We lease CNC router milling machines to small joinery, sign and plastics shops, and our own fitters repair them. We want one standard machine for sheet work, and ask for a design.

1. Quantity: 120 machines a year.
2. Working field 1000 x 1500 mm, with 150 mm of vertical stroke, in wood, plastics and soft metals. The customer supplies the bed.
3. Spindle: 2.2 kW, water-cooled, up to 24,000 rpm, for tool shanks of 1 to 13 mm.
4. Feed: 2,200 mm/min in both horizontal directions and 1,500 mm/min vertically, against a cutting force of 200 N at the tool. The tool must be positioned in steps of 0.03 mm or finer.
5. Space: at most 1.7 m wide, 2.2 m long and 0.9 m high at any position of the tool, hoses and cables included. Electrical equipment may stand beside it.
6. Mass: at most 150 kg with all equipment, so that four people can place it.
7. Supply: ordinary 230 V single-phase sockets with 16 A protection. Jobs come from the shop's own PC over USB.
8. A stop button on the machine, within the operator's reach. Releasing it must not restart anything.
9. If the power fails, the spindle must not sink into the work.
10. Dry indoor workshops with wood dust and chips. Dust must be kept out of the electrics.
11. Our fitters must be able to replace any motor, drive part, bearing or guide on site with hand tools. Wearing parts should be common trade sizes.
12. Cost: no more than 4,500 EUR per machine, spindle included.

The designer's answer:

**What the field and 200 N ask**

The axes carry no workpiece, only the spindle, a cutter and the 200 N. The hard case is leverage: at the bottom of its stroke the collet hangs far below the guides of the carriage and the slide. The second problem is length, because a 1500 mm travel needs a screw more than 1.7 m long.

**Moving the tool over a still sheet**

| Choice | Taken | Alternative, and why it loses |
|---|---|---|
| Long axis | gantry moves | a moving table sweeps 2 x 1500 = 3000 mm; the limit is 2200 |
| Long-axis drive | a screw at each side | one central screw takes the bed's space, and leaves 200 N x 0.5 m = 100 N m of yaw to the guides |
| Screw lead | 5 mm: 5/200 = 0.025 mm a step | lead 10 gives 0.05 mm; a belt at 75 mm a turn gives 0.375 mm |
| Gantry | two 60 x 60 beams, rails 130 apart | one 60 x 120 beam spaces the rails 80 at most; 35 mm is then left between the blocks for a 52 mm nut housing |
| Guides | round 16 mm rails, supported all along | a bare 16 mm shaft, clamped at its ends, bends about 6 mm under 495 N over 1178 mm |

The 495 N is the lower X rail's load with the collet at its lowest, 138 mm above the bench: 200 x (460 - 138)/130.

**Where the width and length go**

- Width: 1000 travel + 154 carriage + 2 x 12 end room + 2 x 111 for beam, block and upright = 1400 mm.
- Length: 1500 travel + 208 gantry foot + 7 in front + 25 behind = 1740 mm.

The uprights lean back, so that the spindle axis, 153 mm ahead of the beams, stands over the front Y blocks, 155 mm ahead. Its weight therefore does not tip the gantry forward.

**A straight machine without a large mill**

A welded frame is not straight enough for guides, and milling 1.7 m of it costs too much. So the frame of 60 x 60 x 3 tube only carries. Extruded aluminium beams screwed on top give the guide faces. The frame is made 2 mm shorter than the beams, and chosen shims fill the gap at the rear plates. The fitter sets the left beam straight with a dial gauge, then tightens the right one as the gantry runs along it.

**The overhanging spindle**

The Z blocks are 90 mm apart and the collet is 199 mm below the lower pair. A 200 N cut loads each lower block with 200 x 289/(90 x 2) = 321 N.

A flat 6 mm spindle plate would bend between the blocks and let the collet move by up to 39,800 x 90/(3 x 210,000 x 3060) x 199 = 0.37 mm. Two welded cheeks, 38 deep, make it a channel about 70 times as stiff.

**Thrust, and the long screws**

Steppers of frame 57 turn 16 x 5 ball screws directly; 2200 mm/min is 440 rpm. Running thrust of the long motors is 1.3 N m x 2π x 0.9/0.005 m = 1470 N.

| Axis | Needed: cut, weight, 1 m/s² | Available, running |
|---|---|---|
| Y, moving about 42 kg | 242 N plus drag | 1470 N on each of two screws |
| X, about 18 kg | 218 N plus drag | 1470 N |
| Z, about 10 kg | 308 N plus drag | 1010 N |

The surplus guards against lost steps, since there are no encoders.

Each screw is fixed at its far end by a matched pair of 12 x 28 x 8 angular contact bearings. On X and Y the motor's bearings steady the near end through a disc coupling that is stiff sideways. The Y screw's whirling speed is then estimated at 800 rpm. A soft coupling would leave that end nearly free: 800 x 3.52/15.4 = 183 rpm, below the 440 in use. Only the short Z screw has a jaw coupling.

At the motor's peak of 2370 N, the rear plate's tab sees 2370 x 31/(58 x 8²/6) = 119 MPa. A 6 mm plate would see 211 MPa, too near the 235 MPa yield.

**Pieces at 120 machines a year**

This quantity favours laser-cut plate and stock sections over castings with their patterns.

| Pieces | Material | Process, and what it asks |
|---|---|---|
| Frame tubes | S235 | saw, drill in a jig, weld, paint |
| Corner plates, uprights, carriage and spindle plates | S235, 6 and 8 mm | laser, drill, tap, powder; all features in one flat face |
| Motor shelf, chain bracket | S235, 5 mm | laser, one bend; holes clear of the bend |
| Side and gantry beams | 6063-T6 profile | saw, tap the core holes M8 |
| Nut housings | 6061-T6 | mill, bore; one shape for all four screws |
| Bearing housings, covers | S235 | mill, bore, blacken |
| Bearing spacers | C45 | turn |
| Cabinet, vent cover | DC01, 1.2 mm; door lugs 3 mm | laser, bend, weld, powder |
| Frame shims | DX51D, 2 mm nominal | laser |
| Interface board | FR4 | etch, solder |

Bought: rails and blocks, ball screws, bearings, motors, couplings, spindle with clamp and collets, coolant pump, inverter, drivers, supplies, drag chain and switchgear.

**Finding zero, stopping, losing power**

Each feed motor has its own inductive home sensor, so homing the two Y sides squares the gantry. Steel stops act 2 to 3 mm past the limits; at the front the uprights meet the corner plates after 7 mm.

The stop button stands on a tab of the front tube. It drops a contactor that feeds both the axes and the inverter, and only the start button brings it in again.

**Cables and hoses**

Two hoses, two power cables and a sensor lead fill 33.5 of the drag chain's 40 mm. Along Y a loose rolling loop replaces a second chain. At the rear end its bend lies 100 mm behind the upright, and that sets the machine's overall length.

**Assembly and service**

Weld and paint the frame; add front plates, beams, Y rails and blocks, then shims and rear plates. Build the gantry between its uprights. Each screw is made up on the bench with nut, housing and bearings, and laid in whole. Carriage, slide, spindle, cabinet and cables follow.

Every rail, block, ball nut and bearing housing is screwed on. A bearing is changed with its housing. Y blocks come off behind once the rear plate is removed; X blocks need the right upright off.

**Check against the brief**

The model below does not yet contain the choke, the inverter's own contactor, the door seal and the cabinet's new place that this table asks for; all of them must be worked out before its release. Its cabinet must also grow, since the choke and the contactor find no room in it.

| Need | Verdict |
|---|---|
| 120 a year | processes suited: no piece needs a casting pattern or moulding tool; the working hours for each machine are still to be worked out |
| Field 1000 x 1500 x 150 | met: travels of 1000, 455 + 1045 = 1500 and 144 + 6 = 150 mm; cuts in wood, plastics and soft metals are to be tested |
| Spindle 2.2 kW, 24,000 rpm, shanks 1 to 13 | met, with an ER20 collet set |
| Feeds under 200 N | met by calculation: 2200 and 1500 mm/min are 440 and 300 rpm, and even Z has 1010 N for the 308 N plus drag; whirling to be tested |
| Step 0.03 mm | met: 0.025 mm |
| 1.7 x 2.2 x 0.9 m | met: about 1.5 x 1.97 x 0.80 m, hoses included; cabinet and inverter stand beside it |
| 150 kg | estimated 123 kg, about 133 by summing the assemblies; to be weighed with the choke, the second contactor and the larger cabinet, which add to it |
| 230 V, 16 A; USB | met for voltage and USB; 16 A probably missed at full spindle power: the 2900 W are spread over two cords, but the inverter's rectifier draws more current than its watts suggest, about 2500/(230 x 0.65) = 16.7 A. A choke ahead of it must raise the power factor to 0.75, which gives 14.5 A, to be tested. Each cord needs a socket with a breaker of its own, as the other cord's 400 W would bring a shared one to 14.5 + 400/(230 x 0.65) = 17.2 A |
| Stop without restart | no restart: met by the circuit; a quick stop: missed at the spindle, which coasts down with its cutter exposed. The inverter needs a delayed contactor of its own, so that it brakes the spindle before losing its supply; the delay is to be worked out and the braking time to be tested. The interface board holds the inverter's run signal off until the start button is pressed, even if the stop button is released within the delay. Reach: missed as drawn, since the cabinet, 240 mm high, stands in front of the button; the cabinet must be given a place clear of the button |
| Spindle stays up | met by calculation: its weight turns the screw with 0.07 N m against an estimated 0.09 to 0.12 of detent and drag. A margin of 1.3 is too thin, so the Z motor has a brake of 1 N m that closes without power and holds 1/0.07 = 14 times the weight. After a start it opens two seconds behind the contactor, when the drivers hold the motor again. It leaves 900 - 796 = 104 mm free above it, and its two wires run in the motor's cable, as a lead of their own would take the play that the hoses and cables need in the chain |
| Dust | missed at the cabinet's door, whose gap of 1.5 mm stays open when the fan is off. It needs a seal, but the door's top edge swings inward as it opens, so no plain strip can cover the gap all round: the hinge is to be worked out anew. Filtered air is blown into the cabinet and leaves through a second filter mat, as bare slots would let dust in when the fan is off; for the same reason the roof has no spare holes. Dust and heat inside are to be tested. The inverter stands outside the cabinet, where open vents would let the dust in, and is therefore a dearer, dust-tight one, which needs a gland closed round each of its three cables. Rails and screws are uncovered and rely on lips and wipers, to be tested |
| Repair on site | met; the spindle's and the motors' own bearings are changed with the whole unit. Wearing parts are trade sizes: SBR16 guides, 1605 ball screws with machined ends, 7001 bearings. Before the Z motor or its coupling is loosened, the spindle must be propped from below: brake and detent go with the motor, and the 0.04 + 0.01 = 0.05 N m left in seals, bearings and wipers does not hold the weight's 0.07 |
| 4,500 EUR | not costed: all parts, with the choke, the second contactor and the larger cabinet, and the working hours must be priced before release; served by stock tube and profile, round rails, rolled screws and steppers without encoders |

Two more points still open, and a last one that I accept:

- Both Y motors driving the collet into an obstacle at their peak put 2 x 2370 x 289/180 = 7610 N on each lower Z block, which overloads it. A lower thrust limit for these motors must be worked out, or the buyer must agree that a crash may cost the blocks; he has yet to be asked.
- At its lowest the spindle body clears the front corner plates by 4 mm, and by 1 mm on the stop. A spindle clamped lower can hit them, so the clamp needs a stop that sets its height; the model has none yet.
- The Z nut has no room for a grease nipple, so its screw is greased with a brush.

design.py (build123d, millimetres) builds the pieces and their assembly, and ends with product, the parts list, where each made piece names the folder of its shop programs. Its other words: bodies: what moves as one, the first standing still; joins: how the copies of a body hold; joints: a tree, each at 0 in the pose drawn; holds_by: the pair that keeps a setting, or hand, or load; loops: pins that close a linkage; couples: gears, screws, belts and cables; cables: drawn only; order: each copy with the way it comes from, and how far; show: about six seconds of the product at work; beside: lies by the product; limp: a chain's hinge; yearly: how many are made in a year; spec: the ratings, loads, sizes and flows of such a product; drives: what moves each axis; tools: tool points with their payload; unit: two parts of one bought reducer or screw. Part 1 of 4:

FILE: design.py
"""Moving-gantry CNC router, field 1000 x 1500 x 150, with a 2.2 kW water-cooled spindle."""
import math

from build123d import *


LOW = (Align.CENTER, Align.CENTER, Align.MIN)
HIGH = (Align.CENTER, Align.CENTER, Align.MAX)
X, Y, Z = Vector(1, 0, 0), Vector(0, 1, 0), Vector(0, 0, 1)
SIDES = (-1, 1)


def grid(x, y, along_x, along_y):
    """The four corners of a hole pattern about x, y."""
    return [(x + i * along_x / 2, y + k * along_y / 2) for i in SIDES for k in SIDES]


# ---------------------------------------------------------------- standard faces
MOTOR, MOTOR_HOLES, MOTOR_PILOT = 56.4, 47.14, 38.1  # NEMA 23
MOTOR_LONG, MOTOR_SHORT, MOTOR_FLANGE, MOTOR_CAP = 112, 76, 5, 10
MOTOR_SHAFT, MOTOR_SHAFT_L, MOTOR_ROTOR = 8, 21, 34
BRAKE_D, BRAKE_L, BRAKE_SHAFT = 56, 35, 22  # on the Z motor's rear cap; the motor's shaft is so much longer. The round brake leaves the motor's screws free
PILOT_HOLE = MOTOR_PILOT + 0.4
SHAFT, SHAFT_H, FOOT_W, FOOT_T, FOOT_HOLES, RAIL_PITCH = 16, 25, 40, 5, 30, 150  # SBR16 rail
BLOCK, BLOCK_T, BLOCK_H, BLOCK_ALONG, BLOCK_ACROSS, BLOCK_TAP = 45, 33, 45, 30, 32, 12  # SBR16UU block
BUSH_D, BUSH_L, BUSH_SCREW_L = 28, 36, 10
SCREW_D, LEAD, DRIVE_END, DRIVE_END_L = 16, 5, 10, 15  # ball screw 1605
JOURNAL, JOURNAL_L, JOURNAL_THREAD = 12, 41, 14
NUT_D, NUT_L, NUT_FLANGE, NUT_FLANGE_T, NUT_FLATS, NUT_PCD = 28, 50, 48, 10, 40, 38
NUT_HOLES = [(NUT_PCD / 2 * math.cos(math.radians(a)), NUT_PCD / 2 * math.sin(math.radians(a))) for a in (0, 45, 135, 180, 225, 315)]
BEARING_D, BEARING_W, SEAL_D, SEAL_W = 28, 8, 24, 4  # bearings 7001, a matched pair that is preloaded when its rings are clamped; seal 16 x 24 x 4
OIL_ANGLE, OIL_TAP = 22.5, 8  # the nut's oil hole M6; the head of its nipple DIN 71412 C points along the screw, where the gun has room
GREASE_NIPPLE_D = 6  # thread, major diameter
GREASE_NIPPLE_DEEP = 5.5  # length of the thread
GREASE_NIPPLE_AF = 9  # hexagon, across flats
GREASE_NIPPLE_BODY = 12.5  # height of the hexagon
GREASE_NIPPLE_ANGLE = 90  # the head's lean from the thread's axis
GREASE_NIPPLE_Z = 8.0  # height at which the head's axis leaves the thread's
GREASE_NIPPLE_OUT = 4.5  # along the head's axis to its foot
GREASE_NIPPLE_HEAD = 6.5  # diameter of the head's bead, which the coupler grips
COUPLING_D, HUB_L, SPIDER_L, HUB_SCREW = 25, 10, 10, (8, 3, 4.5)  # jaw coupling of the short Z screw
# X and Y take a single-disc coupling, which tilts but is stiff across, so that the motor's ball bearings are the screw's second support:
# they carry 9 N of their 75, and the Y screw whirls at 800 rpm against 440 in use
DISC_D, DISC_GAP, DISC_T = 29, 3, 0.6
SENSOR_D, SENSOR_L, SENSOR_PITCH = 12, 45, 1  # inductive sensor M12 x 1, IEC 60947-5-2
HOME_GAP = 4  # from a sensor's face to the plate's edge at the end of the range; it trips 1 further on

# ---------------------------------------------------------------- base
WIDTH, LENGTH = 1400, 1740
TUBE, TUBE_R = 60, 6
TUBE_WALL = 3
SHIM = 2  # the welded frame is so much shorter than the beams; shims of 0.5 to 4 are chosen to fill the gap as measured
FRAME_L = LENGTH - SHIM
SIDE_TUBE_L = FRAME_L - 4  # its ends stay clear of the corner plates
PLATE = 6
HEAVY_PLATE = 8  # the rear plates, which take the Y screws' thrust, the nut plates and the Z stop
BEAM, BEAM_PITCH, BEAM_R, BEAM_CORE, BEAM_TAP = 60, 30, 2, 6.8, 22  # profile 60 x 60, slot 8
SLOT, SLOT_LIP, SLOT_W, SLOT_SIDE, SLOT_DEEP = 8.2, 2.1, 16.5, 5, 9
BEAM_VOID = [(27.7, 4.5), (24, 4.5), (19.5, 9), (11, 9)]  # an eighth of the hollow
CORNER, TAB_W, TAB_TOP = 180, 58, 240
Y_RAIL_L, Y_RAIL_Z, Y_SCREW_Z = 1730, 2 * TUBE + BEAM / 2, 211
Y_SCREW_IN = BEAM + SHAFT_H  # from the frame's outer face
FRAME_BOLTS = [(18, 35), (165, 18), (165, 42)]
PLUG_WELDS, PLUG_WELD_D = [(60, TUBE / 2), (125, TUBE / 2)], 10  # they fix the nut plates in the end tubes
BEAM_SCREWS = [(290 * (k - 2.5), (-1) ** k * BEAM_PITCH / 2) for k in range(6)]  # from inside a side tube into the beam's slots
JBOX_D, JBOX_H, JBOX_WALL, JBOX_LID, JBOX_HOLES, JBOX_ENTRY, JBOX_STRIP = 76, 44, 2, 3, 48, 20, 24
JBOX_LID_SCREWS = [(-22, 22), (22, -22)]
GRIP_HOLE, GRIP_WALL = 12.7, 4
JBOX_EARTH = (0, -23)
FRONT_JBOX = (90, 86)
UPRIGHT_IN = BEAM + BLOCK_H + PLATE / 2  # from the frame's outer face
Y_SENSOR, Y_STOP = (UPRIGHT_IN, 140), (UPRIGHT_IN, 168)  # in each rear plate, facing the upright's edge
STOP_AT, STOP_TAB_Z, STOP_TAB_W = (-345, -60), 8, 72  # the stop button stands on a tab of the front tube, and is struck downward
STOP_BOX, STOP_BOX_H, STOP_BOX_WALL, STOP_LID, STOP_ENTRY, STOP_HOLE, STOP_TRAVEL = 68, 50, 2.5, 3, 20, 22.5, 5
STOP_BOX_BOLTS, STOP_LID_SCREWS = [(0, s * 26) for s in SIDES], grid(0, 0, 56, 56)

# ---------------------------------------------------------------- gantry; y counts from the beams' front faces
GANTRY_Y = 642
SPAN = WIDTH - 2 * (BEAM + BLOCK_H + PLATE)
X_RAIL_L, X_RAIL_Z, X_SCREW_Z = 1170, (330, 460), 388
GANTRY_TOP = X_RAIL_Z[1] + BEAM / 2
UPRIGHT = [(-180, 126), (28, 126), (28, 212), (63, 296), (63, GANTRY_TOP), (-58, GANTRY_TOP), (-58, 390), (-180, 158)]
Y_BLOCKS, Y_NUT = (-155, 3), -22
RIB_FOOT, RIB_L, RIB_W, RIB_ANGLE = (-122, 134), 196, 40, 56
GANTRY_JBOX = (-30, 282)
X_SENSOR, X_STOP = (-BLOCK_H - 1, 432), (-BLOCK_H - PLATE / 2, 345)  # in the uprights, facing the carriage plate's edge

# ---------------------------------------------------------------- carriage and slide; x counts from the spindle
CARRIAGE_X = -130
CARRIAGE_W, CARRIAGE_LOW, CARRIAGE_TOP, CARRIAGE_TAB = 154, 288, 644, 674
CARRIAGE_BACK = GANTRY_Y - BLOCK_H
CARRIAGE_FRONT = CARRIAGE_BACK - PLATE
X_BLOCKS = (-53, 53)
Z_RAIL_L, Z_RAILS = 315, (-53, 53)
Z_RAIL_MID = CARRIAGE_LOW + Z_RAIL_L / 2
Z_MOTOR_Z, Z_SUPPORT_Z = 685, 292
BRACKET_T, BRACKET_R = 5, 5
SHELF_LEG, SHELF_L = 59, 66
SHELF_BOLTS = grid(0, 646, 38, 20)
SLIDE_W, SLIDE_LOW, SLIDE_TOP = 170, 371, 595
CHEEK_W = 38
CHEEK_CLIP = (12, 18)  # this corner clears the uprights' ribs
SLIDE_BACK = CARRIAGE_FRONT - BLOCK_H
SLIDE_FRONT = SLIDE_BACK - PLATE
Z_BLOCKS = (481, 571)
Z_NUT = sum(Z_BLOCKS) / 2
X_TRAVEL, Y_RANGE = 1000, (-455, 1045)
Z_RANGE = (-144, 6)  # at its lowest the spindle's body still passes over the front corner plates

# ---------------------------------------------------------------- spindle and clamp; heights count from the collet nut's face
SPINDLE_D, SPINDLE_Z = 80, 282
NOSE_Z, SHELL_Z, CAP_Z, SPINDLE_TOP = 46, 66, 241, 272
STATOR_D, ROTOR_D, STATOR_Z, STATOR_L = 64, 36, 112, 86
JACKET_R, JACKET_W, JACKET_Z = 35.5, 3, 100
NOSE_BEARING, TAIL_BEARING, TAIL_Z, PAIR_GAP = (25, 47, 12), (15, 32, 9), 218, 2  # 7005 and 7002
PORT_R, PORT_ANGLES, FITTING_H, PLUG_H = 31, (205, 155), 24, 42
CLAMP_H, CLAMP_BASE, CLAMP_BASE_T, CLAMP_AXIS, CLAMP_R = 78, 136, 12, 51, 48
CLAMP_SHOULDER, CLAMP_EAR_X, CLAMP_EAR_Y, CLAMP_SLIT_Y, CLAMP_SLIT = 76, 53, 80, 58, 2
CLAMP_BOLTS = grid(0, CLAMP_H / 2, 120, 60)
PINCH_BOLTS, PINCH_SINK, PINCH_TAP = [(46, CLAMP_H / 2 + k * 25) for k in (-1, 0, 1)], 6, 17
SPINDLE_Y = SLIDE_FRONT - CLAMP_AXIS

# ---------------------------------------------------------------- nut housing and fixed support (BK12 sizes)
HOUSING_W, HOUSING_H, HOUSING_L, HOUSING_BEVEL = 52, 40, 40, 7
HOUSING_ACROSS, HOUSING_ALONG, HOUSING_TAP, FLANGE_TAP = 40, 24, 10, 12
Z_STOP_W, Z_STOP_H, Z_STOP_X, Z_STOP_GAP = 34, 14, -12, 3  # it meets the nut housing before the blocks leave their rails
Z_STOP_AT, Z_STOP_BOLTS = Z_NUT + HOUSING_L / 2 + Z_RANGE[1] + Z_STOP_GAP, [(s * 9, Z_STOP_H / 2) for s in SIDES]
Z_SENSOR, Z_SENSOR_GAP = (13, Z_NUT + HOUSING_L / 2 + Z_RANGE[1]), 1  # the nut housing rises across its face
Z_LOW_STOP = (0, Z_NUT - HOUSING_L / 2 - NUT_FLANGE_T + Z_RANGE[0] - Z_STOP_GAP - 6.5)  # the head of an M8 screw meets the nut's flange
SUPPORT_W, SUPPORT_L, SUPPORT_H, SUPPORT_SHOULDER, SUPPORT_BOSS = 60, 25, 43, 32.5, 35
SUPPORT_ACROSS, SUPPORT_ALONG, SUPPORT_ROWS = 46, 13, 18
SUPPORT_BOLTS = grid(0, -SUPPORT_ROWS / 2, SUPPORT_ACROSS, SUPPORT_ROWS)
SUPPORT_FEET = grid(0, SUPPORT_L / 2, SUPPORT_ACROSS, SUPPORT_ALONG)
COVER, COVER_T, COVER_R, SPIGOT_D, SPIGOT_L, COVER_TAP = 34, 4, 3, 27.9, 3, 8
COVER_BOLTS = grid(0, 0, 26, 26)
SPACER_D, SPACER_L, SPACER_BORE, SHAFT_HOLE, SEAL_SEAT = 16, 7, 12.1, 17, 4.5
COVER_GAP = 0.8  # the cover bears on the outer rings, even of a pair that is 0.5 under its width
BEARING_SEAT = SPIGOT_L + 2 * BEARING_W - COVER_GAP
LOCK_NUT_HOLE, LEAD_IN = 28, 0.5
SCREW_START = {"Y": MOTOR_SHAFT_L + DISC_GAP, "X": MOTOR_SHAFT_L + DISC_GAP, "Z": MOTOR_SHAFT_L + SPIDER_L}  # from the motor's flange
DRIVE_SPAN = {"Y": PLATE + LENGTH, "X": PLATE + SPAN, "Z": Z_MOTOR_Z - Z_SUPPORT_Z}  # motor's flange to the support's far face
THREAD_L = {axis: span - SUPPORT_L - COVER_GAP - COVER_T - SCREW_START[axis] - DRIVE_END_L for axis, span in DRIVE_SPAN.items()}

# ---------------------------------------------------------------- drag chain 15 x 40, radius 48
# Its cables and hoses spring the loop open to radius 80: they lift the upper run with about 6 N, and it bears on them with 2.3 at most
LINK, LINK_H, LINK_W, LINK_ROOM_H, LINK_ROOM_W, LINK_EYE, LINK_PIN, LINK_SWING = 28, 20, 50, 15, 40, 15, 6, 34
LOWER_LINKS, BEND_LINKS, UPPER_LINKS = 10, 9, 13
LINKS = LOWER_LINKS + BEND_LINKS + UPPER_LINKS
END_L, END_HOLE, END_FLOOR, END_DROP = 42, 32, 2.7, LINK_H / 2 + 0.2
CHAIN_X, CHAIN_Y, CHAIN_Z = -72, GANTRY_Y + BEAM / 2, GANTRY_TOP + END_DROP  # the fixed end's pin


def chain_bends(start=LOWER_LINKS, turn=180 / BEND_LINKS):
    """The angle at each pin, with the loop beginning so many links from the fixed end."""
    return [turn * max(0, min(k + 0.5, start + BEND_LINKS) - max(k - 0.5, start)) for k in range(LINKS)]


def chain_pins(bends):
    """x and z of each pin, from the fixed end on."""
    pins, heading = [(CHAIN_X, CHAIN_Z)], 0
    for bend in bends:
        heading += math.radians(bend)
        pins.append((pins[-1][0] + LINK * math.cos(heading), pins[-1][1] + LINK * math.sin(heading)))
    return pins


PINS = chain_pins(chain_bends())
ARM_X, ARM_TOP = PINS[-1][0] - END_HOLE - CARRIAGE_X, PINS[-1][1] - END_DROP  # the chain bracket
ARM_W, ARM_LEG, ARM_L = 38, 32, 102
ARM_BOLTS = [(ARM_X + s * 10, 630) for s in SIDES]

# ---------------------------------------------------------------- control box; counts from the middle of its front foot edge
BOX_AT = Vector(-485, -357, 0)
BOX_W, BOX_D, BOX_H, SHEET, SHEET_R = 350, 140, 240, 1.2, 1.2
WINDOW_W, WINDOW_H, DOOR_GAP, DOOR_FLANGE = 300, 198, 1.5, 15
DOOR_W, DOOR_H = WINDOW_W - 2 * DOOR_GAP, WINDOW_H - 2 * DOOR_GAP
PIVOT_D, PIVOT_L, PIVOT_Y, PIVOT_Z, DOOR_SWING = 4, 30, 8, (BOX_H + DOOR_H) / 2 - 14, 125.5
LUG_L, LUG_H, LUG_T = 14, 20, 3
KEEPER_W, KEEPER_LEG, KEEPER_L, KEEPER_TOP = 60, 19, 14.6, 27
LOCK_Z, LOCK_D, LOCK_FLATS, LOCK_L, LOCK_CAM, LOCK_PLAY = 45, 19, 16, 16, 35, 0.5
DRIVER_L, DRIVER_W, DRIVER_H, DRIVER_HOLES, DRIVER_FOOT, DRIVER_PLUG_H = 118, 34, 75, 112, 4, 10
DRIVERS = {"X": (-88, 48), "Y left": (-88, 92), "Z": (61, 48), "Y right": (61, 92)}
EARTH_AT, EARTH_STUDS, EARTH_WAYS, EARTH_PITCH = (85, 34), 92, 9, 8  # the earth bar, on two studs welded to the floor
SUPPLY, SUPPLY_AT, SUPPLY_HOLES, SUPPLY_PINS = (215, 115, 30), (-55, 86), grid(0, 0, 150, 50), (9, 9.5)  # on the back wall
AUX, AUX_AT, AUX_HOLES, AUX_PINS = (62.5, 51, 28), (45, 160), [(-19.5, 0), (19.5, 0)], (5, 7.62)  # on the right wall
DIN_L, DIN_H, DIN_AT, DIN_HOLES = 96, 7.5, (117, 85), 80  # top-hat rail 35 x 7.5
MODULE_W, MODULE_H, BREAKER_X, CONTACTOR_X = 18, 81, 144, 101
SWITCH_AT, SWITCH_PLATE, SWITCH_PLATE_T, SWITCH_BODY, SWITCH_DEEP = (80, 108), 48, 5, 43, 38  # the main switch, on the left wall
SWITCH_BOLTS, SWITCH_TAP = grid(0, 0, 36, 36), 16
SWITCH_POLES, TERMINAL_SUNK = [(x, z) for z in (-25, -34.5) for x in (10, -10)], 10  # its terminals lie out of a finger's reach, IP20
START_AT, START_D, START_DEEP, START_TRAVEL = (80, 48), 16, 26, 2  # the start button, under it
GLAND_HOLE, POWER_GLAND_HOLE = 12.5, 16.5
GLANDS = {"Y left": (-1, 36, 125), "Y right": (-1, 36, 100), "X": (-1, 36, 65), "Z": (-1, 36, 40), "mains": (1, 22, 34), "speed": (1, 22, 62)}  # wall, y, z
POWER_GLANDS = {"spindle mains": (1, 50, 34), "inverter": (1, 50, 64)}
BACK_GLANDS = {name: (-156 + 23 * k, 156) for k, name in enumerate(("X home", "Z home", "Y left home", "Y right home", "stop"))}  # x, z
USB_AT, USB_HOLE = (88, 150), 16  # the lead's mini-B plug passes the hole, and a split bush closes round the lead
SHEATH_IN = 16
FAN, FAN_T, FAN_HOLES, FAN_BORE, FAN_HUB, FAN_AT = 60, 15, 50, 57, 29, (-13, 186)  # in the back wall
FILTER_BASE_T, FILTER_MAT_T, FILTER_WALL = 2.5, 4, 1.5
DOOR_EARTH, STUD_L, STUD_FLANGE, TAG_T, TOOTHED_T = (115, 150), 12, 1, 3, 0.5
BOARD_L, BOARD_W, BOARD_T, BOARD_R, BOARD_AT, STANDOFF_H = 170, 70, 1.6, 3, (-65, 66), 8
BOARD_HOLES = grid(0, 0, BOARD_L - 10, BOARD_W - 10) + [(-30, s * (BOARD_W / 2 - 5)) for s in SIDES]
BOARD_PLUGS = {"X": (-15, -28), "Y left": (-15, 28), "Z": (65, -28), "Y right": (65, 28), "12 V": (50, 28), "speed": (49, -28), "brake": (73, -28),
               "stop": (-45, 28), "start": (-65, 28), "contactor": (-45, -28),
               "X home": (-76, 18), "Z home": (-76, 6), "Y left home": (-76, -6), "Y right home": (-76, -18)}
BOARD_USB = (BOARD_L / 2 - 1, 0, 4)

# ---------------------------------------------------------------- hole tables: size, kind, places
BEAM_END = grid(BEAM / 2, Y_RAIL_Z, BEAM_PITCH, BEAM_PITCH)
FRONT_PLATE_HOLES = [
    (9, "cut", BEAM_END), (6.6, "cut", FRAME_BOLTS), (PILOT_HOLE, "cut", [(Y_SCREW_IN, Y_SCREW_Z)]),
    (6.6, "cut", [(18, 69), (18, 99)]),  # spare holes
    (4, "tap", grid(Y_SCREW_IN, Y_SCREW_Z, MOTOR_HOLES, MOTOR_HOLES)),
    (4, "tap", [(FRONT_JBOX[0] + s * JBOX_HOLES / 2, FRONT_JBOX[1]) for s in SIDES])]
REAR_PLATE_HOLES = [
    (9, "cut", BEAM_END), (6.6, "drill", FRAME_BOLTS), (LOCK_NUT_HOLE, "cut", [(Y_SCREW_IN, Y_SCREW_Z)]),
    (5.5, "drill", [(Y_SCREW_IN + v, Y_SCREW_Z + u) for u, v in SUPPORT_BOLTS]), (SENSOR_D, "tap", [Y_SENSOR]), (6, "tap", [Y_STOP])]
STOP_TAB_HOLES = [(4, "tap", STOP_BOX_BOLTS)]
NUT_PLATE_HOLES, Z_STOP_HOLES = [(6, "tap", FRAME_BOLTS)], [(5.5, "drill", Z_STOP_BOLTS)]
GANTRY_ENDS = [p for z in X_RAIL_Z for p in grid(BEAM / 2, z, BEAM_PITCH, BEAM_PITCH)]
Y_BLOCK_BOLTS = [p for y in Y_BLOCKS for p in grid(y, Y_RAIL_Z, BLOCK_ALONG, BLOCK_ACROSS)]
Y_NUT_BOLTS = grid(Y_NUT, Y_SCREW_Z, HOUSING_ALONG, HOUSING_ACROSS)
UPRIGHT_HOLES = [(9, "cut", GANTRY_ENDS), (5.5, "drill", Y_BLOCK_BOLTS + Y_NUT_BOLTS), (6, "tap", [X_STOP])]
LEFT_UPRIGHT_HOLES = UPRIGHT_HOLES + [
    (PILOT_HOLE, "cut", [(-SHAFT_H, X_SCREW_Z)]), (4, "tap", grid(-SHAFT_H, X_SCREW_Z, MOTOR_HOLES, MOTOR_HOLES)), (SENSOR_D, "tap", [X_SENSOR]),
    (4, "tap", [(GANTRY_JBOX[0] + s * JBOX_HOLES / 2, GANTRY_JBOX[1]) for s in SIDES])]
RIGHT_UPRIGHT_HOLES = UPRIGHT_HOLES + [
    (LOCK_NUT_HOLE, "cut", [(-SHAFT_H, X_SCREW_Z)]), (5.5, "drill", [(-SHAFT_H - v, X_SCREW_Z + u) for u, v in SUPPORT_BOLTS])]
X_BLOCK_BOLTS = [p for x in X_BLOCKS for z in X_RAIL_Z for p in grid(x, z, BLOCK_ALONG, BLOCK_ACROSS)]
X_NUT_BOLTS = grid(0, X_SCREW_Z, HOUSING_ALONG, HOUSING_ACROSS)
CARRIAGE_HOLES = [
    (5.5, "sink", X_BLOCK_BOLTS + X_NUT_BOLTS), (5.5, "drill", SHELF_BOLTS + ARM_BOLTS),
    (5, "tap", [p for x in Z_RAILS for p in grid(x, Z_RAIL_MID, FOOT_HOLES, RAIL_PITCH)] + [(Z_STOP_X + x, Z_STOP_AT + z) for x, z in Z_STOP_BOLTS]),
    (6, "tap", [(x, Z_SUPPORT_Z + z) for x, z in SUPPORT_FEET]), (SENSOR_D, "tap", [Z_SENSOR]), (8, "tap", [Z_LOW_STOP])]
Z_BLOCK_BOLTS = [p for x in Z_RAILS for z in Z_BLOCKS for p in grid(x, z, BLOCK_ACROSS, BLOCK_ALONG)]
Z_NUT_BOLTS = grid(0, Z_NUT, HOUSING_ACROSS, HOUSING_ALONG)
SLIDE_HOLES = [(5.5, "drill", Z_BLOCK_BOLTS + Z_NUT_BOLTS), (6, "tap", [(x, SLIDE_LOW + z) for x, z in CLAMP_BOLTS])]
SHELF_AXIS = BRACKET_T + PLATE + SHAFT_H
SHELF_HOLES = [(PILOT_HOLE, "drill", [(0, SHELF_AXIS)]), (4, "tap", grid(0, SHELF_AXIS, MOTOR_HOLES, MOTOR_HOLES))]
SHELF_LEG_HOLES = [(x, z - Z_MOTOR_Z) for x, z in SHELF_BOLTS]
ARM_HOLES = [(5, "tap", [(0, CHAIN_Y - CARRIAGE_BACK + s * BEAM_PITCH / 2) for s in SIDES])]
ARM_LEG_HOLES = [(x - ARM_X, z - ARM_TOP) for x, z in ARM_BOLTS]
DRIVER_BOLTS = [(x + s * DRIVER_HOLES / 2, y) for x, y in DRIVERS.values() for s in SIDES]
SUPPLY_BOLTS = [(SUPPLY_AT[0] + x, SUPPLY_AT[1] + z) for x, z in SUPPLY_HOLES]
DIN_BOLTS = [(DIN_AT[0] + s * DIN_HOLES / 2, DIN_AT[1]) for s in SIDES]
AUX_BOLTS = [(AUX_AT[0] + y, AUX_AT[1] + z) for z, y in AUX_HOLES]
STANDOFFS, STANDOFF_D = [(BOARD_AT[0] + x, BOARD_AT[1] + y) for x, y in BOARD_HOLES], 4.2
FAN_BOLTS = grid(*FAN_AT, FAN_HOLES, FAN_HOLES)
VENT_W, VENT_PITCH = 4, 6.5  # the fan blows filtered air in, and it leaves low in the back wall, through a second mat
VENTS = [(SUPPLY_AT[0] + VENT_PITCH * k, 17, 16) for k in range(-15, 16)]  # x, z, length
VENTS += [(FAN_AT[0] + VENT_PITCH * k, FAN_AT[1], 56 - 2 * k * k) for k in range(-4, 5)]
VENT_COVER_L, VENT_COVER_W, VENT_COVER_D, VENT_BOLT_X = 230, 27, SHEET + FILTER_MAT_T, 110
VENT_MAT_L, VENT_MAT_W = 228, 22  # the cover's screws pass through it and hold it lengthwise
VENT_BOLTS = [(SUPPLY_AT[0] + s * VENT_BOLT_X, 17) for s in SIDES]
WALL_HOLES = [(*where, GLAND_HOLE) for where in GLANDS.values()] + [(*where, POWER_GLAND_HOLE) for where in POWER_GLANDS.values()]
WALL_HOLES += [(-1, *SWITCH_AT, 10), (-1, *START_AT, START_D + 0.4)] + [(-1, SWITCH_AT[0] + y, SWITCH_AT[1] + z, 4.5) for y, z in SWITCH_BOLTS]
WALL_HOLES += [(1, *USB_AT, USB_HOLE)] + [(1, y, z, 3.4) for y, z in AUX_BOLTS] + [(s, PIVOT_Y, PIVOT_Z, PIVOT_D + 1) for s in SIDES]
DOOR_EYE = PIVOT_D + 0.5
SINK_D = 11.2  # ISO 10642 M5
PITCH = {3: 0.5, 4: 0.7, 5: 0.8, 6: 1, 8: 1.25, SENSOR_D: SENSOR_PITCH}
TAP_DRILL = {3: 2.5, 4: 3.3, 5: 4.2, 6: 5, 8: 6.8, SENSOR_D: SENSOR_D - SENSOR_PITCH}


# ================================================================ shared features
def at(origin, z=Z, x=None):
    """A place: its origin, where its z axis points and, if that matters, its x axis."""
    z = Vector(z)
    return Location(Plane(Vector(origin), x_dir=x or (Y if abs(z.X) > 0.9 else X), z_dir=z))


def pierce(table, top):
    """The holes of a table, down from the height top."""
    for size, kind, spots in table:
        with Locations(*[(x, y, top) for x, y in spots]):
            if kind == "sink":
                CounterSinkHole(size / 2, SINK_D / 2, counter_sink_angle=90)
            else:
                Hole(size / 2)


def drilled_depth(size, depth):
    """How deep the tap drill goes for a blind thread."""
    return depth + 3 * PITCH[size]


def blind_threads(places, size, depth):
    """Tapped blind holes, each down the z axis of its place."""
    with Locations(*places):
        Cylinder(size / 2, depth, align=HIGH, mode=Mode.SUBTRACT)
        Cylinder(TAP_DRILL[size] / 2, drilled_depth(size, depth), align=HIGH, mode=Mode.SUBTRACT)


def lead_in(place, bore):
    """The chamfer at the mouth of a bore that runs down the z axis of its place."""
    with Locations(place):
        Cone(bore / 2, bore / 2 + LEAD_IN, LEAD_IN, align=HIGH, mode=Mode.SUBTRACT)


def outline(points, plane=Plane.XY, radius=0):
    """A polygon as a sketch, with its corners rounded."""
    with BuildSketch(plane) as sketch:
        with BuildLine():
            Polyline(*points, close=True)
        make_face()
        if radius:
            fillet(sketch.vertices(), radius)
    return sketch.sketch


def turned(points):
    """A round piece from its half section (radius, z)."""
    with BuildPart() as piece:
        revolve(outline(points, Plane.XZ), Axis.Z)
    return piece.part


def ring(bore, outside, height):
    with BuildPart() as piece:
        Cylinder(outside / 2, height, align=LOW)
        Hole(bore / 2)
    return piece.part


def hexagon(flats, z=0):
    with BuildSketch(Plane.XY.offset(z)) as sketch:
        RegularPolygon(flats / 2, 6, major_radius=False)
    return sketch.sketch


def rounded(length, width, radius, z=0):
    with BuildSketch(Plane.XY.offset(z)) as sketch:
        RectangleRounded(length, width, radius)
    return sketch.sketch


def plate(points, holes, radius=3, thickness=PLATE):
    with BuildPart() as piece:
        extrude(outline(points, radius=radius), thickness, dir=Z)
        pierce(holes, thickness)
    return piece.part


def angle(width, length, leg, thickness, radius, holes=(), leg_threads=()):
    """A bent angle: its top lies on z = 0 and runs to +y, its leg hangs down behind y = 0."""
    with BuildPart() as piece:
        with BuildSketch(Plane.YZ) as section:
            Polygon((0, 0), (0, -leg), (thickness, -leg), (thickness, -thickness), (length, -thickness), (length, 0), align=None)
            fillet(section.vertices().sort_by_distance((thickness, -thickness, 0))[0], radius)
            fillet(section.vertices().sort_by_distance((0, 0, 0))[0], radius + thickness)
        extrude(amount=width / 2, both=True)
        pierce(holes, 0)
        for x, z in leg_threads:
            with Locations(at((x, 0, z), -Y)):
                Hole(2.5, thickness)
    return piece.part


def channel(width, depth, plane):
    """The section of a sheet bent to a U: its web lies on y = 0, its legs run to +y."""
    with BuildSketch(plane) as section:
        Rectangle(width, depth, align=(Align.CENTER, Align.MIN))
        with Locations((0, SHEET)):
            Rectangle(width - 2 * SHEET, depth, align=(Align.CENTER, Align.MIN), mode=Mode.SUBTRACT)
        fillet(section.vertices().group_by(Axis.Y)[1], SHEET_R)
        fillet(section.vertices().group_by(Axis.Y)[0], SHEET_R + SHEET)
    return section.sketch


# ================================================================ frame
def tube(length):
    with BuildPart() as piece:
        with BuildSketch(Plane.YZ):
            RectangleRounded(TUBE, TUBE, TUBE_R)
            RectangleRounded(TUBE - 2 * TUBE_WALL, TUBE - 2 * TUBE_WALL, TUBE_R - TUBE_WALL, mode=Mode.SUBTRACT)
        extrude(amount=length / 2, both=True)
    return piece.part


END_TUBE_HOLES = [(size, (s * (WIDTH / 2 - u), -TUBE / 2, z - TUBE / 2), -Y)  # size, place, the way that the wall faces
                  for size, spots in ((6.6, FRAME_BOLTS), (PLUG_WELD_D, PLUG_WELDS)) for s in SIDES for u, z in spots]
SIDE_TUBE_HOLES = [(size, (x, y, s * TUBE / 2), Z * s) for size, s in ((7, 1), (14, -1)) for x, y in BEAM_SCREWS]  # screw and key pass the lower wall


def drilled_tube(length, holes):
    with BuildPart() as piece:
        add(tube(length))
        for size, place, way in holes:
            with Locations(at(place, way)):
                Hole(size / 2, TUBE_WALL + 1)
    return piece.part


def make_end_tube():
    return drilled_tube(WIDTH, END_TUBE_HOLES)


def make_middle_tube():
    return tube(WIDTH)


def make_side_tube():
    return drilled_tube(SIDE_TUBE_L, SIDE_TUBE_HOLES)


def beam_section():
    floor = SLOT_W / 2 - (SLOT_DEEP - SLOT_SIDE)
    half_slot = [(1, SLOT / 2), (-SLOT_LIP, SLOT / 2), (-SLOT_LIP, SLOT_W / 2), (-SLOT_SIDE, SLOT_W / 2), (-SLOT_DEEP, floor)]
    slot = half_slot + [(u, -v) for u, v in reversed(half_slot)]
    quarter = BEAM_VOID + [(v, u) for u, v in reversed(BEAM_VOID)]
    half = quarter + [(-v, u) for u, v in quarter]
    with BuildSketch() as section:
        RectangleRounded(BEAM, BEAM, BEAM_R)
        with PolarLocations(BEAM / 2, 4):
            with GridLocations(0, BEAM_PITCH, 1, 2):
                Polygon(*slot, align=None, mode=Mode.SUBTRACT)
        Polygon(*half, *[(-u, -v) for u, v in half], align=None, mode=Mode.SUBTRACT)
        with GridLocations(BEAM_PITCH, BEAM_PITCH, 2, 2):
            Circle(BEAM_CORE / 2, mode=Mode.SUBTRACT)
    return section.sketch


def beam(length):
    with BuildPart() as piece:
        extrude(beam_section(), length / 2, both=True)
        with Locations(*[at((x, y, s * length / 2), Z * s) for s in SIDES for x, y in grid(0, 0, BEAM_PITCH, BEAM_PITCH)]):
            Hole(4, BEAM_TAP)  # M8 in the core holes
    return piece.part


def make_side_beam():
    return beam(LENGTH)


def make_gantry_beam():
    return beam(SPAN)


CORNER_PLATE = [(0, 0), (CORNER, 0), (CORNER, CORNER), (Y_SCREW_IN + TAB_W / 2, CORNER), (Y_SCREW_IN + TAB_W / 2, TAB_TOP),
                (Y_SCREW_IN - TAB_W / 2, TAB_TOP), (Y_SCREW_IN - TAB_W / 2, CORNER), (0, CORNER)]


def make_front_plate():
    return plate(CORNER_PLATE, FRONT_PLATE_HOLES)


def make_rear_plate():
    return plate(CORNER_PLATE, REAR_PLATE_HOLES, thickness=HEAVY_PLATE)


def make_nut_plate():
    # It is welded into the end tube and takes the corner plate's three screws
    edge = TUBE_R + 2
    return plate([(edge, edge), (CORNER - 4, edge), (CORNER - 4, TUBE - edge), (edge, TUBE - edge)], NUT_PLATE_HOLES, thickness=HEAVY_PLATE)


def make_frame_shim():
    return plate([(0, 0), (CORNER, 0), (CORNER, TUBE - TUBE_R), (0, TUBE - TUBE_R)], [(8, "cut", FRAME_BOLTS)], thickness=SHIM)


def make_stop_tab():
    with BuildPart() as piece:
        with BuildSketch() as flat:
            with Locations((0, -STOP_AT[1])):
                Rectangle(STOP_TAB_W, STOP_TAB_W / 2 - STOP_AT[1], align=(Align.CENTER, Align.MAX))
            fillet(flat.vertices().group_by(Axis.Y)[0], 6)
        extrude(amount=PLATE)
        pierce(STOP_TAB_HOLES, PLATE)
    return piece.part


def make_z_stop():
    return plate([(-Z_STOP_W / 2, 0), (Z_STOP_W / 2, 0), (Z_STOP_W / 2, Z_STOP_H), (-Z_STOP_W / 2, Z_STOP_H)], Z_STOP_HOLES, 2, HEAVY_PLATE)


def make_left_upright():
    return plate(UPRIGHT, LEFT_UPRIGHT_HOLES, 6)


def make_right_upright():
    return plate(UPRIGHT, RIGHT_UPRIGHT_HOLES, 6)


def make_rib():
    with BuildPart() as piece:
        with BuildSketch() as flat:
            Rectangle(RIB_L, RIB_W, align=Align.MIN)
            fillet(flat.vertices().group_by(Axis.Y)[-1], 4)
        extrude(amount=PLATE / 2, both=True)
    return piece.part


def make_carriage_plate():
    right = [(CARRIAGE_W / 2, CARRIAGE_LOW), (CARRIAGE_W / 2, CARRIAGE_TOP), (TAB_W / 2, CARRIAGE_TOP), (TAB_W / 2, CARRIAGE_TAB)]
    return plate(right + [(-x, z) for x, z in reversed(right)], CARRIAGE_HOLES)


def make_spindle_plate():
    return plate([(-SLIDE_W / 2, SLIDE_LOW), (SLIDE_W / 2, SLIDE_LOW), (SLIDE_W / 2, SLIDE_TOP), (-SLIDE_W / 2, SLIDE_TOP)], SLIDE_HOLES)


def make_slide_cheek():
    """Two of these make the spindle plate a channel; x runs back from the plate."""
    return plate([(0, SLIDE_LOW), (CHEEK_W - CHEEK_CLIP[0], SLIDE_LOW), (CHEEK_W, SLIDE_LOW + CHEEK_CLIP[1]), (CHEEK_W, SLIDE_TOP), (0, SLIDE_TOP)], [])


def make_motor_shelf():
    return angle(TAB_W, SHELF_L, SHELF_LEG, BRACKET_T, BRACKET_R, SHELF_HOLES, SHELF_LEG_HOLES)


def make_chain_bracket():
    return angle(ARM_W, ARM_L, ARM_LEG, BRACKET_T, BRACKET_R, ARM_HOLES, ARM_LEG_HOLES)


def clamp_section():
    """The clamp's profile, without its bore: the base lies on y = 0."""
    with BuildSketch() as section:
        Rectangle(CLAMP_BASE, CLAMP_BASE_T, align=(Align.CENTER, Align.MIN))
        Rectangle(CLAMP_R + 1, CLAMP_SHOULDER, align=(Align.MAX, Align.MIN))
        Rectangle(CLAMP_EAR_X, CLAMP_EAR_Y, align=Align.MIN)
        with Locations((0, CLAMP_AXIS)):
            Circle(CLAMP_R)
        fillet(section.vertices(), 1)
    return section.sketch


def make_spindle_clamp():
    with BuildPart() as piece:
        extrude(clamp_section(), CLAMP_H)
        with Locations((0, CLAMP_AXIS)):
            Hole(SPINDLE_D / 2)
        lead_in(at((0, CLAMP_AXIS, 0), -Z), SPINDLE_D)
        with Locations((0, CLAMP_SLIT_Y)):
            Box(CLAMP_BASE / 2, CLAMP_SLIT, CLAMP_H, align=Align.MIN, mode=Mode.SUBTRACT)
        with Locations(*[at((x, CLAMP_BASE_T, z), Y) for x, z in CLAMP_BOLTS]):
            Hole(3.3, CLAMP_BASE_T)
        with Locations(*[at((x, CLAMP_EAR_Y, z), Y) for x, z in PINCH_BOLTS]):
            CounterBoreHole(3.3, 5.5, PINCH_SINK, CLAMP_EAR_Y - CLAMP_SLIT_Y)
        blind_threads([at((x, CLAMP_SLIT_Y, z), Y) for x, z in PINCH_BOLTS], 6, PINCH_TAP)
    return piece.part


# ================================================================ screw drives; each piece's z axis is the screw's
HOUSING_SECTION = [(-HOUSING_W / 2, -HOUSING_H / 2), (HOUSING_W / 2, -HOUSING_H / 2), (HOUSING_W / 2, HOUSING_H / 2 - HOUSING_BEVEL),
                   (HOUSING_W / 2 - HOUSING_BEVEL, HOUSING_H / 2), (HOUSING_BEVEL - HOUSING_W / 2, HOUSING_H / 2), (-HOUSING_W / 2, HOUSING_H / 2 - HOUSING_BEVEL)]
HOUSING_FEET = grid(0, -HOUSING_L / 2, HOUSING_ACROSS, HOUSING_ALONG)


def make_nut_housing():
    """The ball nut's flange seats on z = 0; the foot faces -y."""
    with BuildPart() as piece:
        extrude(outline(HOUSING_SECTION, radius=1), HOUSING_L, dir=-Z)
        Hole(NUT_D / 2)  # H7 for the nut's g6
        lead_in(Pos(), NUT_D)
        blind_threads([Pos(x, y) for x, y in NUT_HOLES], 5, FLANGE_TAP)
        blind_threads([at((x, -HOUSING_H / 2, z), -Y) for x, z in HOUSING_FEET], 5, HOUSING_TAP)
    return piece.part


def make_support_housing():
    """The cover's side is z = 0; the foot faces -y."""
    with BuildPart() as piece:
        with BuildSketch() as section:
            with Locations((0, -SHAFT_H)):
                Rectangle(SUPPORT_W, SUPPORT_SHOULDER, align=(Align.CENTER, Align.MIN))
                Rectangle(SUPPORT_BOSS, SUPPORT_H, align=(Align.CENTER, Align.MIN))
            fillet(section.vertices().group_by(Axis.Y)[0], 1)
        extrude(amount=-SUPPORT_L)
        Hole(SHAFT_HOLE / 2)
        Hole(SEAL_D / 2, BEARING_SEAT + SEAL_SEAT)
        Hole(BEARING_D / 2, BEARING_SEAT)  # H7 for the bearing pair
        lead_in(Pos(), BEARING_D)
        with Locations(*SUPPORT_BOLTS):
            Hole(2.75)
        with Locations(*[at((x, 0, -z), Y) for x, z in SUPPORT_FEET]):
            Hole(3.3)
        blind_threads([Pos(x, y) for x, y in COVER_BOLTS], 3, COVER_TAP)
    return piece.part


def make_support_cover():
    """Its spigot rises from z = 0 and holds the bearings' outer rings."""
    with BuildPart() as piece:
        extrude(rounded(COVER, COVER, COVER_R), -COVER_T)
        Cylinder(SPIGOT_D / 2, SPIGOT_L, align=LOW)
        with Locations((0, 0, SPIGOT_L)):
            CounterBoreHole(SHAFT_HOLE / 2, SEAL_D / 2, SEAL_SEAT)
        chamfer(piece.edges().group_by(Axis.Z)[-1], 0.3)
        with Locations(*COVER_BOLTS):
            Hole(1.7)
    return piece.part


def make_bearing_spacer():
    with BuildPart() as piece:
        add(ring(SPACER_BORE, SPACER_D, SPACER_L))
        chamfer(piece.edges().filter_by(GeomType.CIRCLE).group_by(SortBy.RADIUS)[-1], 0.3)
    return piece.part


def ball_screw(length):
    """Its thread begins at z = 0; the drive end lies below, the bearing journal beyond."""
    # The right-hand ball groove of 5 lead is left plain
    end = length + JOURNAL_L
    return turned([(0, -DRIVE_END_L), (DRIVE_END / 2 - LEAD_IN, -DRIVE_END_L), (DRIVE_END / 2, LEAD_IN - DRIVE_END_L), (DRIVE_END / 2, 0),
                   (SCREW_D / 2 - LEAD_IN, 0), (SCREW_D / 2, LEAD_IN), (SCREW_D / 2, length - LEAD_IN), (SCREW_D / 2 - LEAD_IN, length),
                   (JOURNAL / 2, length), (JOURNAL / 2, end - LEAD_IN), (JOURNAL / 2 - LEAD_IN, end), (0, end)])


OIL_PORT = Rot(0, 0, OIL_ANGLE) * at((NUT_FLANGE / 2, 0, NUT_FLANGE_T / 2), X, Z)


def make_ball_nut():
    with BuildPart() as piece:
        Cylinder(NUT_FLANGE / 2, NUT_FLANGE_T, align=LOW)
        Box(NUT_FLANGE, NUT_FLATS, NUT_FLANGE_T, align=LOW, mode=Mode.INTERSECT)
        with Locations(*NUT_HOLES):
            Hole(2.75)
        Cylinder(NUT_D / 2 - 0.01, NUT_L - NUT_FLANGE_T, align=HIGH)
        chamfer(piece.edges().sort_by(Axis.Z)[0], 0.8)
        Hole(SCREW_D / 2 + 0.2)
        with Locations((0, 0, NUT_FLANGE_T), (0, 0, NUT_FLANGE_T - NUT_L)):
            Cylinder(11, 2, mode=Mode.SUBTRACT)  # seats of the wipers
        with Locations(OIL_PORT):
            Hole(3, OIL_TAP)
            Hole(1.5, NUT_FLANGE / 2)
    return piece.part


def make_grease_nipple():
    lean = math.radians(GREASE_NIPPLE_ANGLE)
    along = (math.sin(lean), 0, math.cos(lean))
    with BuildPart() as nipple:
        Cylinder(GREASE_NIPPLE_D / 2, GREASE_NIPPLE_DEEP, align=(Align.CENTER, Align.CENTER, Align.MAX))
        chamfer(nipple.edges().group_by(Axis.Z)[0], 0.6)
        with BuildSketch():
            RegularPolygon(GREASE_NIPPLE_AF / 2, 6, major_radius=False, rotation=30)  # a flat faces +x
        extrude(amount=GREASE_NIPPLE_BODY)
        with BuildSketch(Plane(origin=(0, 0, GREASE_NIPPLE_Z), x_dir=(along[2], 0, -along[0]), z_dir=(0, -1, 0))):  # half the head
            f = GREASE_NIPPLE_OUT
            Polygon((0, 0), (3, 0), (3, f), (2.45, f + 1.4), (2.45, f + 2.8), (GREASE_NIPPLE_HEAD / 2, f + 3.8), (GREASE_NIPPLE_HEAD / 2, f + 4.9), (1.6, f + 7.5), (0, f + 7.5), align=None)
        revolve(axis=Axis((0, 0, GREASE_NIPPLE_Z), along))
        with Locations(Plane(origin=(0, 0, GREASE_NIPPLE_Z), x_dir=(along[2], 0, -along[0]), z_dir=along).offset(GREASE_NIPPLE_OUT + 7.5)):
            Cylinder(1, 1, mode=Mode.SUBTRACT)
            with Locations((0, 0, -0.9)):
                Sphere(0.9)  # the ball that closes it
        with Locations((0, 0, -GREASE_NIPPLE_DEEP)):
            Cylinder(1.25, GREASE_NIPPLE_DEEP + GREASE_NIPPLE_Z, align=(Align.CENTER, Align.CENTER, Align.MIN), mode=Mode.SUBTRACT)
    return nipple.part


def make_home_sensor():
    """Its face lies on z = 0, and its lead leaves at the top."""
    return turned([(0, 0), (SENSOR_D / 2 - LEAD_IN, 0), (SENSOR_D / 2, LEAD_IN), (SENSOR_D / 2, SENSOR_L - 5), (4, SENSOR_L - 5), (3, SENSOR_L), (0, SENSOR_L)])


def inner_ring(bore, outside, width):
    return ring(bore, bore + 0.32 * (outside - bore), width)


def outer_ring(bore, outside, width):
    # The balls and their cage are one with this ring
    race, rim = (bore + 0.32 * (outside - bore)) / 2 + 0.03, (outside - 0.28 * (outside - bore)) / 2
    return turned([(race, 0.4), (rim, 0.4), (rim, 0), (outside / 2 - 0.3, 0), (outside / 2, 0.3), (outside / 2, width - 0.3),
                   (outside / 2 - 0.3, width), (rim, width), (rim, width - 0.4), (race, width - 0.4)])


def make_shaft_seal():
    lip, rim = SPACER_D / 2, SEAL_D / 2
    return turned([(lip + 0.6, 0), (rim, 0), (rim, SEAL_W), (rim - 1.2, SEAL_W), (rim - 1.2, 1.2), (lip + 1.4, 1.2), (lip + 1.2, 3.4), (lip, 3.4), (lip, 2.6)])


def jaws(play, turn=0):
    """Two opposite jaws of the coupling, in plan."""
    with BuildSketch() as plan:
        with PolarLocations(0, 2, turn):
            Polygon((5.5 - play, -1.5 - play), (14, -6 - play), (14, 6 + play), (5.5 - play, 1.5 + play), align=None)
        Circle(COUPLING_D / 2 + play, mode=Mode.INTERSECT)
    return plan.sketch


def clamp_hub(bore, outside):
    """A slit hub on z = 0."""
    x, seat, z = HUB_SCREW
    with BuildPart() as piece:
        add(ring(bore, outside, HUB_L))
        Box(outside, 1, HUB_L, align=(Align.MIN, Align.CENTER, Align.MIN), mode=Mode.SUBTRACT)
        with Locations(at((x, seat, z), Y)):
            Hole(1.5)
            Hole(1.7, seat)
            Cylinder(2.9, outside, align=LOW, mode=Mode.SUBTRACT)
    return piece.part


def jaw_hub(bore):
    with BuildPart() as piece:
        add(clamp_hub(bore, COUPLING_D))
        extrude(Pos(0, 0, HUB_L) * jaws(0, 90), SPIDER_L - 1)
    return piece.part


def make_coupling_disc():
    # The steel leaves, and the washers of the two bolts to each hub, are drawn as one
    with BuildPart() as piece:
        with Locations((0, 0, (DISC_GAP - DISC_T) / 2)):
            add(ring(DRIVE_END + 4, DISC_D, DISC_T))
        for z, turn in ((0, 45), (DISC_GAP / 2, 135)):
            with Locations((0, 0, z)):
                with PolarLocations(DISC_D / 2 - 3.5, 2, turn):
                    Cylinder(2.75, DISC_GAP / 2, align=LOW)
    return piece.part


def make_spider():
    with BuildPart() as piece:
        Cylinder(COUPLING_D / 2 - 0.2, SPIDER_L, align=LOW)
        for turn in (0, 90):
            extrude(jaws(0, turn), SPIDER_L, mode=Mode.SUBTRACT)
    return piece.part


def motor_section(z):
    """The motor's body, with room in its corners for the screws' heads."""
    with BuildSketch(Plane.XY.offset(z)) as section:
        Rectangle(MOTOR, MOTOR)
        with GridLocations(MOTOR_HOLES + 10, MOTOR_HOLES + 10, 2, 2):
            RectangleRounded(20, 20, 5, mode=Mode.SUBTRACT)
        chamfer([v for v in section.vertices() if max(abs(v.X), abs(v.Y)) > MOTOR / 2 - 0.01], 1.5)
    return section.sketch


def make_motor_flange():
    with BuildPart() as piece:
        extrude(rounded(MOTOR, MOTOR, 4), -MOTOR_FLANGE)
        Cylinder(MOTOR_PILOT / 2, 1.6, align=LOW)
        Hole(MOTOR_SHAFT / 2 + 0.03)
        with GridLocations(MOTOR_HOLES, MOTOR_HOLES, 2, 2):
            Hole(2.55)
    return piece.part


def motor_stator(length):
    stack = length - MOTOR_FLANGE - MOTOR_CAP
    with BuildPart() as piece:
        extrude(motor_section(-MOTOR_FLANGE), -stack)
        Hole(MOTOR_ROTOR / 2 + 0.1)
        with PolarLocations(MOTOR_ROTOR / 2 + 3, 8, 22.5):
            Box(8, 3, 2 * length, mode=Mode.SUBTRACT)  # gaps between the eight wound poles
    return piece.part


def make_motor_cap():
    """The rear cap, with its outer face on z = 0; the lead leaves at +x."""
    with BuildPart() as piece:
        extrude(motor_section(0), MOTOR_CAP)
        Hole(MOTOR_SHAFT / 2 + 0.03)
        Hole(5.5, 3)
        with Locations(at((MOTOR / 2, 0, MOTOR_CAP / 2), X)):
            Cylinder(4, 2, align=LOW)
    return piece.part


def make_motor_brake():
    """It stands on the rear cap's outer face, z = 0; its disc is drawn as one with it."""
    with BuildPart() as piece:
        Cylinder(BRAKE_D / 2, BRAKE_L, align=HIGH)
        chamfer(piece.edges().group_by(Axis.Z)[0], 1)
        Hole(MOTOR_SHAFT / 2 + 0.03, BRAKE_SHAFT)
    return piece.part


def motor_rotor(length, tail=0):
    stack = length - MOTOR_FLANGE - MOTOR_CAP
    with BuildPart() as piece:
        with Locations((0, 0, MOTOR_SHAFT_L)):
            Cylinder(MOTOR_SHAFT / 2, MOTOR_SHAFT_L + length - 2 + tail, align=HIGH)
        chamfer(piece.edges().filter_by(GeomType.CIRCLE), LEAD_IN)
        with Locations((0, 0, -MOTOR_FLANGE - stack / 2)):
            Cylinder(6, stack - 0.2)  # shoulders between the bearings
            Cylinder(MOTOR_ROTOR / 2, stack - 14)
        with Locations((MOTOR_SHAFT - 0.5, 0, MOTOR_SHAFT_L)):
            Box(MOTOR_SHAFT, MOTOR_SHAFT, 15, align=HIGH, mode=Mode.SUBTRACT)
    return piece.part


# ================================================================ guides; each runs along x, with the rail's base on z = 0
def rail_holes(length):
    count = int((length - 40) // RAIL_PITCH) + 1
    return [((k - (count - 1) / 2) * RAIL_PITCH, s * FOOT_HOLES / 2) for k in range(count) for s in SIDES]

def rail_foot(length):
    half = [(FOOT_W / 2, 0), (FOOT_W / 2, FOOT_T), (9, FOOT_T), (4, 15), (4, SHAFT_H - 5)]
    with BuildPart() as piece:
        extrude(outline(half + [(-y, z) for y, z in reversed(half)], Plane.YZ), length / 2, both=True)
        with Locations(at((0, 0, SHAFT_H), X)):
            Hole(SHAFT / 2)
        with Locations(*rail_holes(length)):
            Hole(2.75, FOOT_T)
        for x in sorted({x for x, _ in rail_holes(length)}):  # the M5 screws that hold the shaft from below are one with the foot
            with Locations((x, 0, 0)):
                Hole(4.75, 1)
            with Locations((x, 0, SHAFT_H)):
                Cylinder(2.5, SHAFT, align=HIGH)
    return piece.part


def rail_shaft(length):
    with BuildPart() as piece:
        with Locations(at((0, 0, SHAFT_H), X)):
            Cylinder(SHAFT / 2, length)
        chamfer(piece.edges().filter_by(GeomType.CIRCLE), LEAD_IN)
        with Locations(*{(x, 0, SHAFT_H) for x, _ in rail_holes(length)}):
            Cylinder(2.5, SHAFT, align=HIGH, mode=Mode.SUBTRACT)
    return piece.part


def block_mouth():
    return outline([(-12, 10), (12, 10), (5, SHAFT_H - 6), (0, SHAFT_H), (-5, SHAFT_H - 6)], Plane.YZ)


def make_rail_block():
    with BuildPart() as piece:
        with Locations((0, 0, BLOCK_H)):
            Box(BLOCK, BLOCK, BLOCK_T, align=HIGH)
            chamfer(piece.edges().filter_by(Axis.X), 1)
            with GridLocations(0, 16, 1, 2):
                Box(BLOCK, 1, 1, mode=Mode.SUBTRACT)  # the profile's two grooves
            with GridLocations(BLOCK_ALONG, BLOCK_ACROSS, 2, 2):
                Hole(2.5, BLOCK_TAP)
        with Locations(at((0, 0, SHAFT_H), X)):
            Hole(BUSH_D / 2)
        with Locations(at((0, BLOCK / 2, SHAFT_H), Y)):
            Cylinder(2.5, BUSH_SCREW_L, align=HIGH)  # the set screw that holds the bushing is one with the block
        extrude(at((0, BLOCK / 2, SHAFT_H), Y) * hexagon(2.5), -2, mode=Mode.SUBTRACT)
        extrude(block_mouth(), BLOCK, both=True, mode=Mode.SUBTRACT)
    return piece.part


def make_ball_bushing():
    with BuildPart() as piece:
        with Locations(at((0, 0, SHAFT_H), X)):
            Cylinder(BUSH_D / 2, BUSH_L + 6)  # with a lip seal at each end
            Hole(SHAFT / 2 + 0.02)
        with Locations(at((0, BLOCK / 2, SHAFT_H), Y)):
            Hole(2.5, BUSH_SCREW_L)
        extrude(block_mouth(), BLOCK, both=True, mode=Mode.SUBTRACT)
    return piece.part


# ================================================================ spindle
SEAT_D = NOSE_BEARING[0]
NOSE_SEAT_TOP = SHELL_Z + 2 * NOSE_BEARING[2] + PAIR_GAP
PORTS = [Rot(0, 0, a) * Pos(PORT_R, 0, SPINDLE_TOP) for a in PORT_ANGLES]


def make_spindle_shell():
    with BuildPart() as piece:
        add(turned([(NOSE_BEARING[1] / 2, SHELL_Z), (SPINDLE_D / 2 - 0.01, SHELL_Z), (SPINDLE_D / 2 - 0.01, CAP_Z), (STATOR_D / 2, CAP_Z),
                    (STATOR_D / 2, NOSE_SEAT_TOP + 6), (21, NOSE_SEAT_TOP + 6), (21, NOSE_SEAT_TOP), (NOSE_BEARING[1] / 2, NOSE_SEAT_TOP)]))
        with Locations((0, 0, JACKET_Z)):
            add(ring(2 * JACKET_R - JACKET_W, 2 * JACKET_R + JACKET_W, CAP_Z), mode=Mode.SUBTRACT)
        with Locations(*[(s * JACKET_R, 0, CAP_Z) for s in SIDES]):
            Box(JACKET_W + 2, 4, CAP_Z - JACKET_Z - 15, align=HIGH)  # the water runs down one side and up the other
    return piece.part


def make_spindle_nose():
    bore = SEAT_D / 2 + 0.3
    with BuildPart() as piece:
        add(turned([(bore, NOSE_Z - 7), (22, NOSE_Z - 7), (25, NOSE_Z), (SPINDLE_D / 2 - 2, NOSE_Z), (SPINDLE_D / 2 - 0.5, NOSE_Z + 1.5),
                    (SPINDLE_D / 2 - 0.5, SHELL_Z), (21, SHELL_Z), (21, SHELL_Z - 2), (bore, SHELL_Z - 2)]))
        with Locations((0, 0, NOSE_Z)):
            with PolarLocations(31.5, 6):
                Hole(3.5, 2)  # sunk heads of its screws
    return piece.part


def make_spindle_cap():
    seat = TAIL_BEARING[1] / 2
    with BuildPart() as piece:
        add(turned([(seat, TAIL_Z), (STATOR_D / 2, TAIL_Z), (STATOR_D / 2, CAP_Z), (SPINDLE_D / 2, CAP_Z), (SPINDLE_D / 2, SPINDLE_TOP - 2),
                    (SPINDLE_D / 2 - 2, SPINDLE_TOP), (0, SPINDLE_TOP), (0, SPINDLE_TOP - 6), (seat, SPINDLE_TOP - 6)]))
        with Locations(*PORTS):
            Hole(2.5, SPINDLE_TOP - CAP_Z - 3)
            with Locations((JACKET_R - PORT_R - 1, 0, CAP_Z - SPINDLE_TOP)):
                Cylinder(2.4, 10, align=LOW, mode=Mode.SUBTRACT)
    return piece.part


def make_spindle_stator():
    bore, top = ROTOR_D / 2 + 0.3, STATOR_Z + STATOR_L
    return turned([(bore, STATOR_Z), (21, STATOR_Z), (21, STATOR_Z - 13), (30, STATOR_Z - 13), (30, STATOR_Z), (STATOR_D / 2, STATOR_Z),
                   (STATOR_D / 2, top), (30, top), (30, top + 13), (21, top + 13), (21, top), (bore, top)])


def make_spindle_shaft():
    tail, top = TAIL_BEARING[0] / 2, STATOR_Z + STATOR_L
    with BuildPart() as piece:
        add(turned([(10, 8), (SEAT_D / 2, 8), (SEAT_D / 2, NOSE_SEAT_TOP), (15, NOSE_SEAT_TOP), (15, STATOR_Z), (ROTOR_D / 2, STATOR_Z), (ROTOR_D / 2, top),
                    (9.5, top), (9.5, TAIL_Z), (tail, TAIL_Z), (tail, CAP_Z), (0, CAP_Z), (0, 45), (6.6, 45), (6.6, 32)]))  # ER20 seat, 8 degrees
        with Locations(*[(s * 15.5, 0, 30) for s in SIDES]):
            Box(10, SEAT_D, 10, mode=Mode.SUBTRACT)  # spanner flats 21
    return piece.part


def make_collet():
    with BuildPart() as piece:
        add(turned([(3, 0.5), (8, 0.5), (10.5, 5), (10, 8), (6.6, 32), (3, 32)]))  # ER20 for a shank of 6
        with PolarLocations(7, 6):
            Box(10, 0.5, 25, align=LOW, mode=Mode.SUBTRACT)
    return piece.part


def make_collet_nut():
    with BuildPart() as piece:
        add(turned([(8, 0), (15, 0), (17, 2), (17, 20), (SEAT_D / 2, 20), (SEAT_D / 2, 5), (10.5, 5), (8, 0.5)]))
        with PolarLocations(20, 6):
            Box(10, 20, 9, align=LOW, mode=Mode.SUBTRACT)  # spanner flats 30
    return piece.part


def make_hose_fitting():
    with BuildPart() as piece:
        Cylinder(4.5, FITTING_H, align=LOW)
        extrude(hexagon(12), 5)
        extrude(hexagon(12, 11), 10)  # compression nut
        Hole(2.5)
    return piece.part
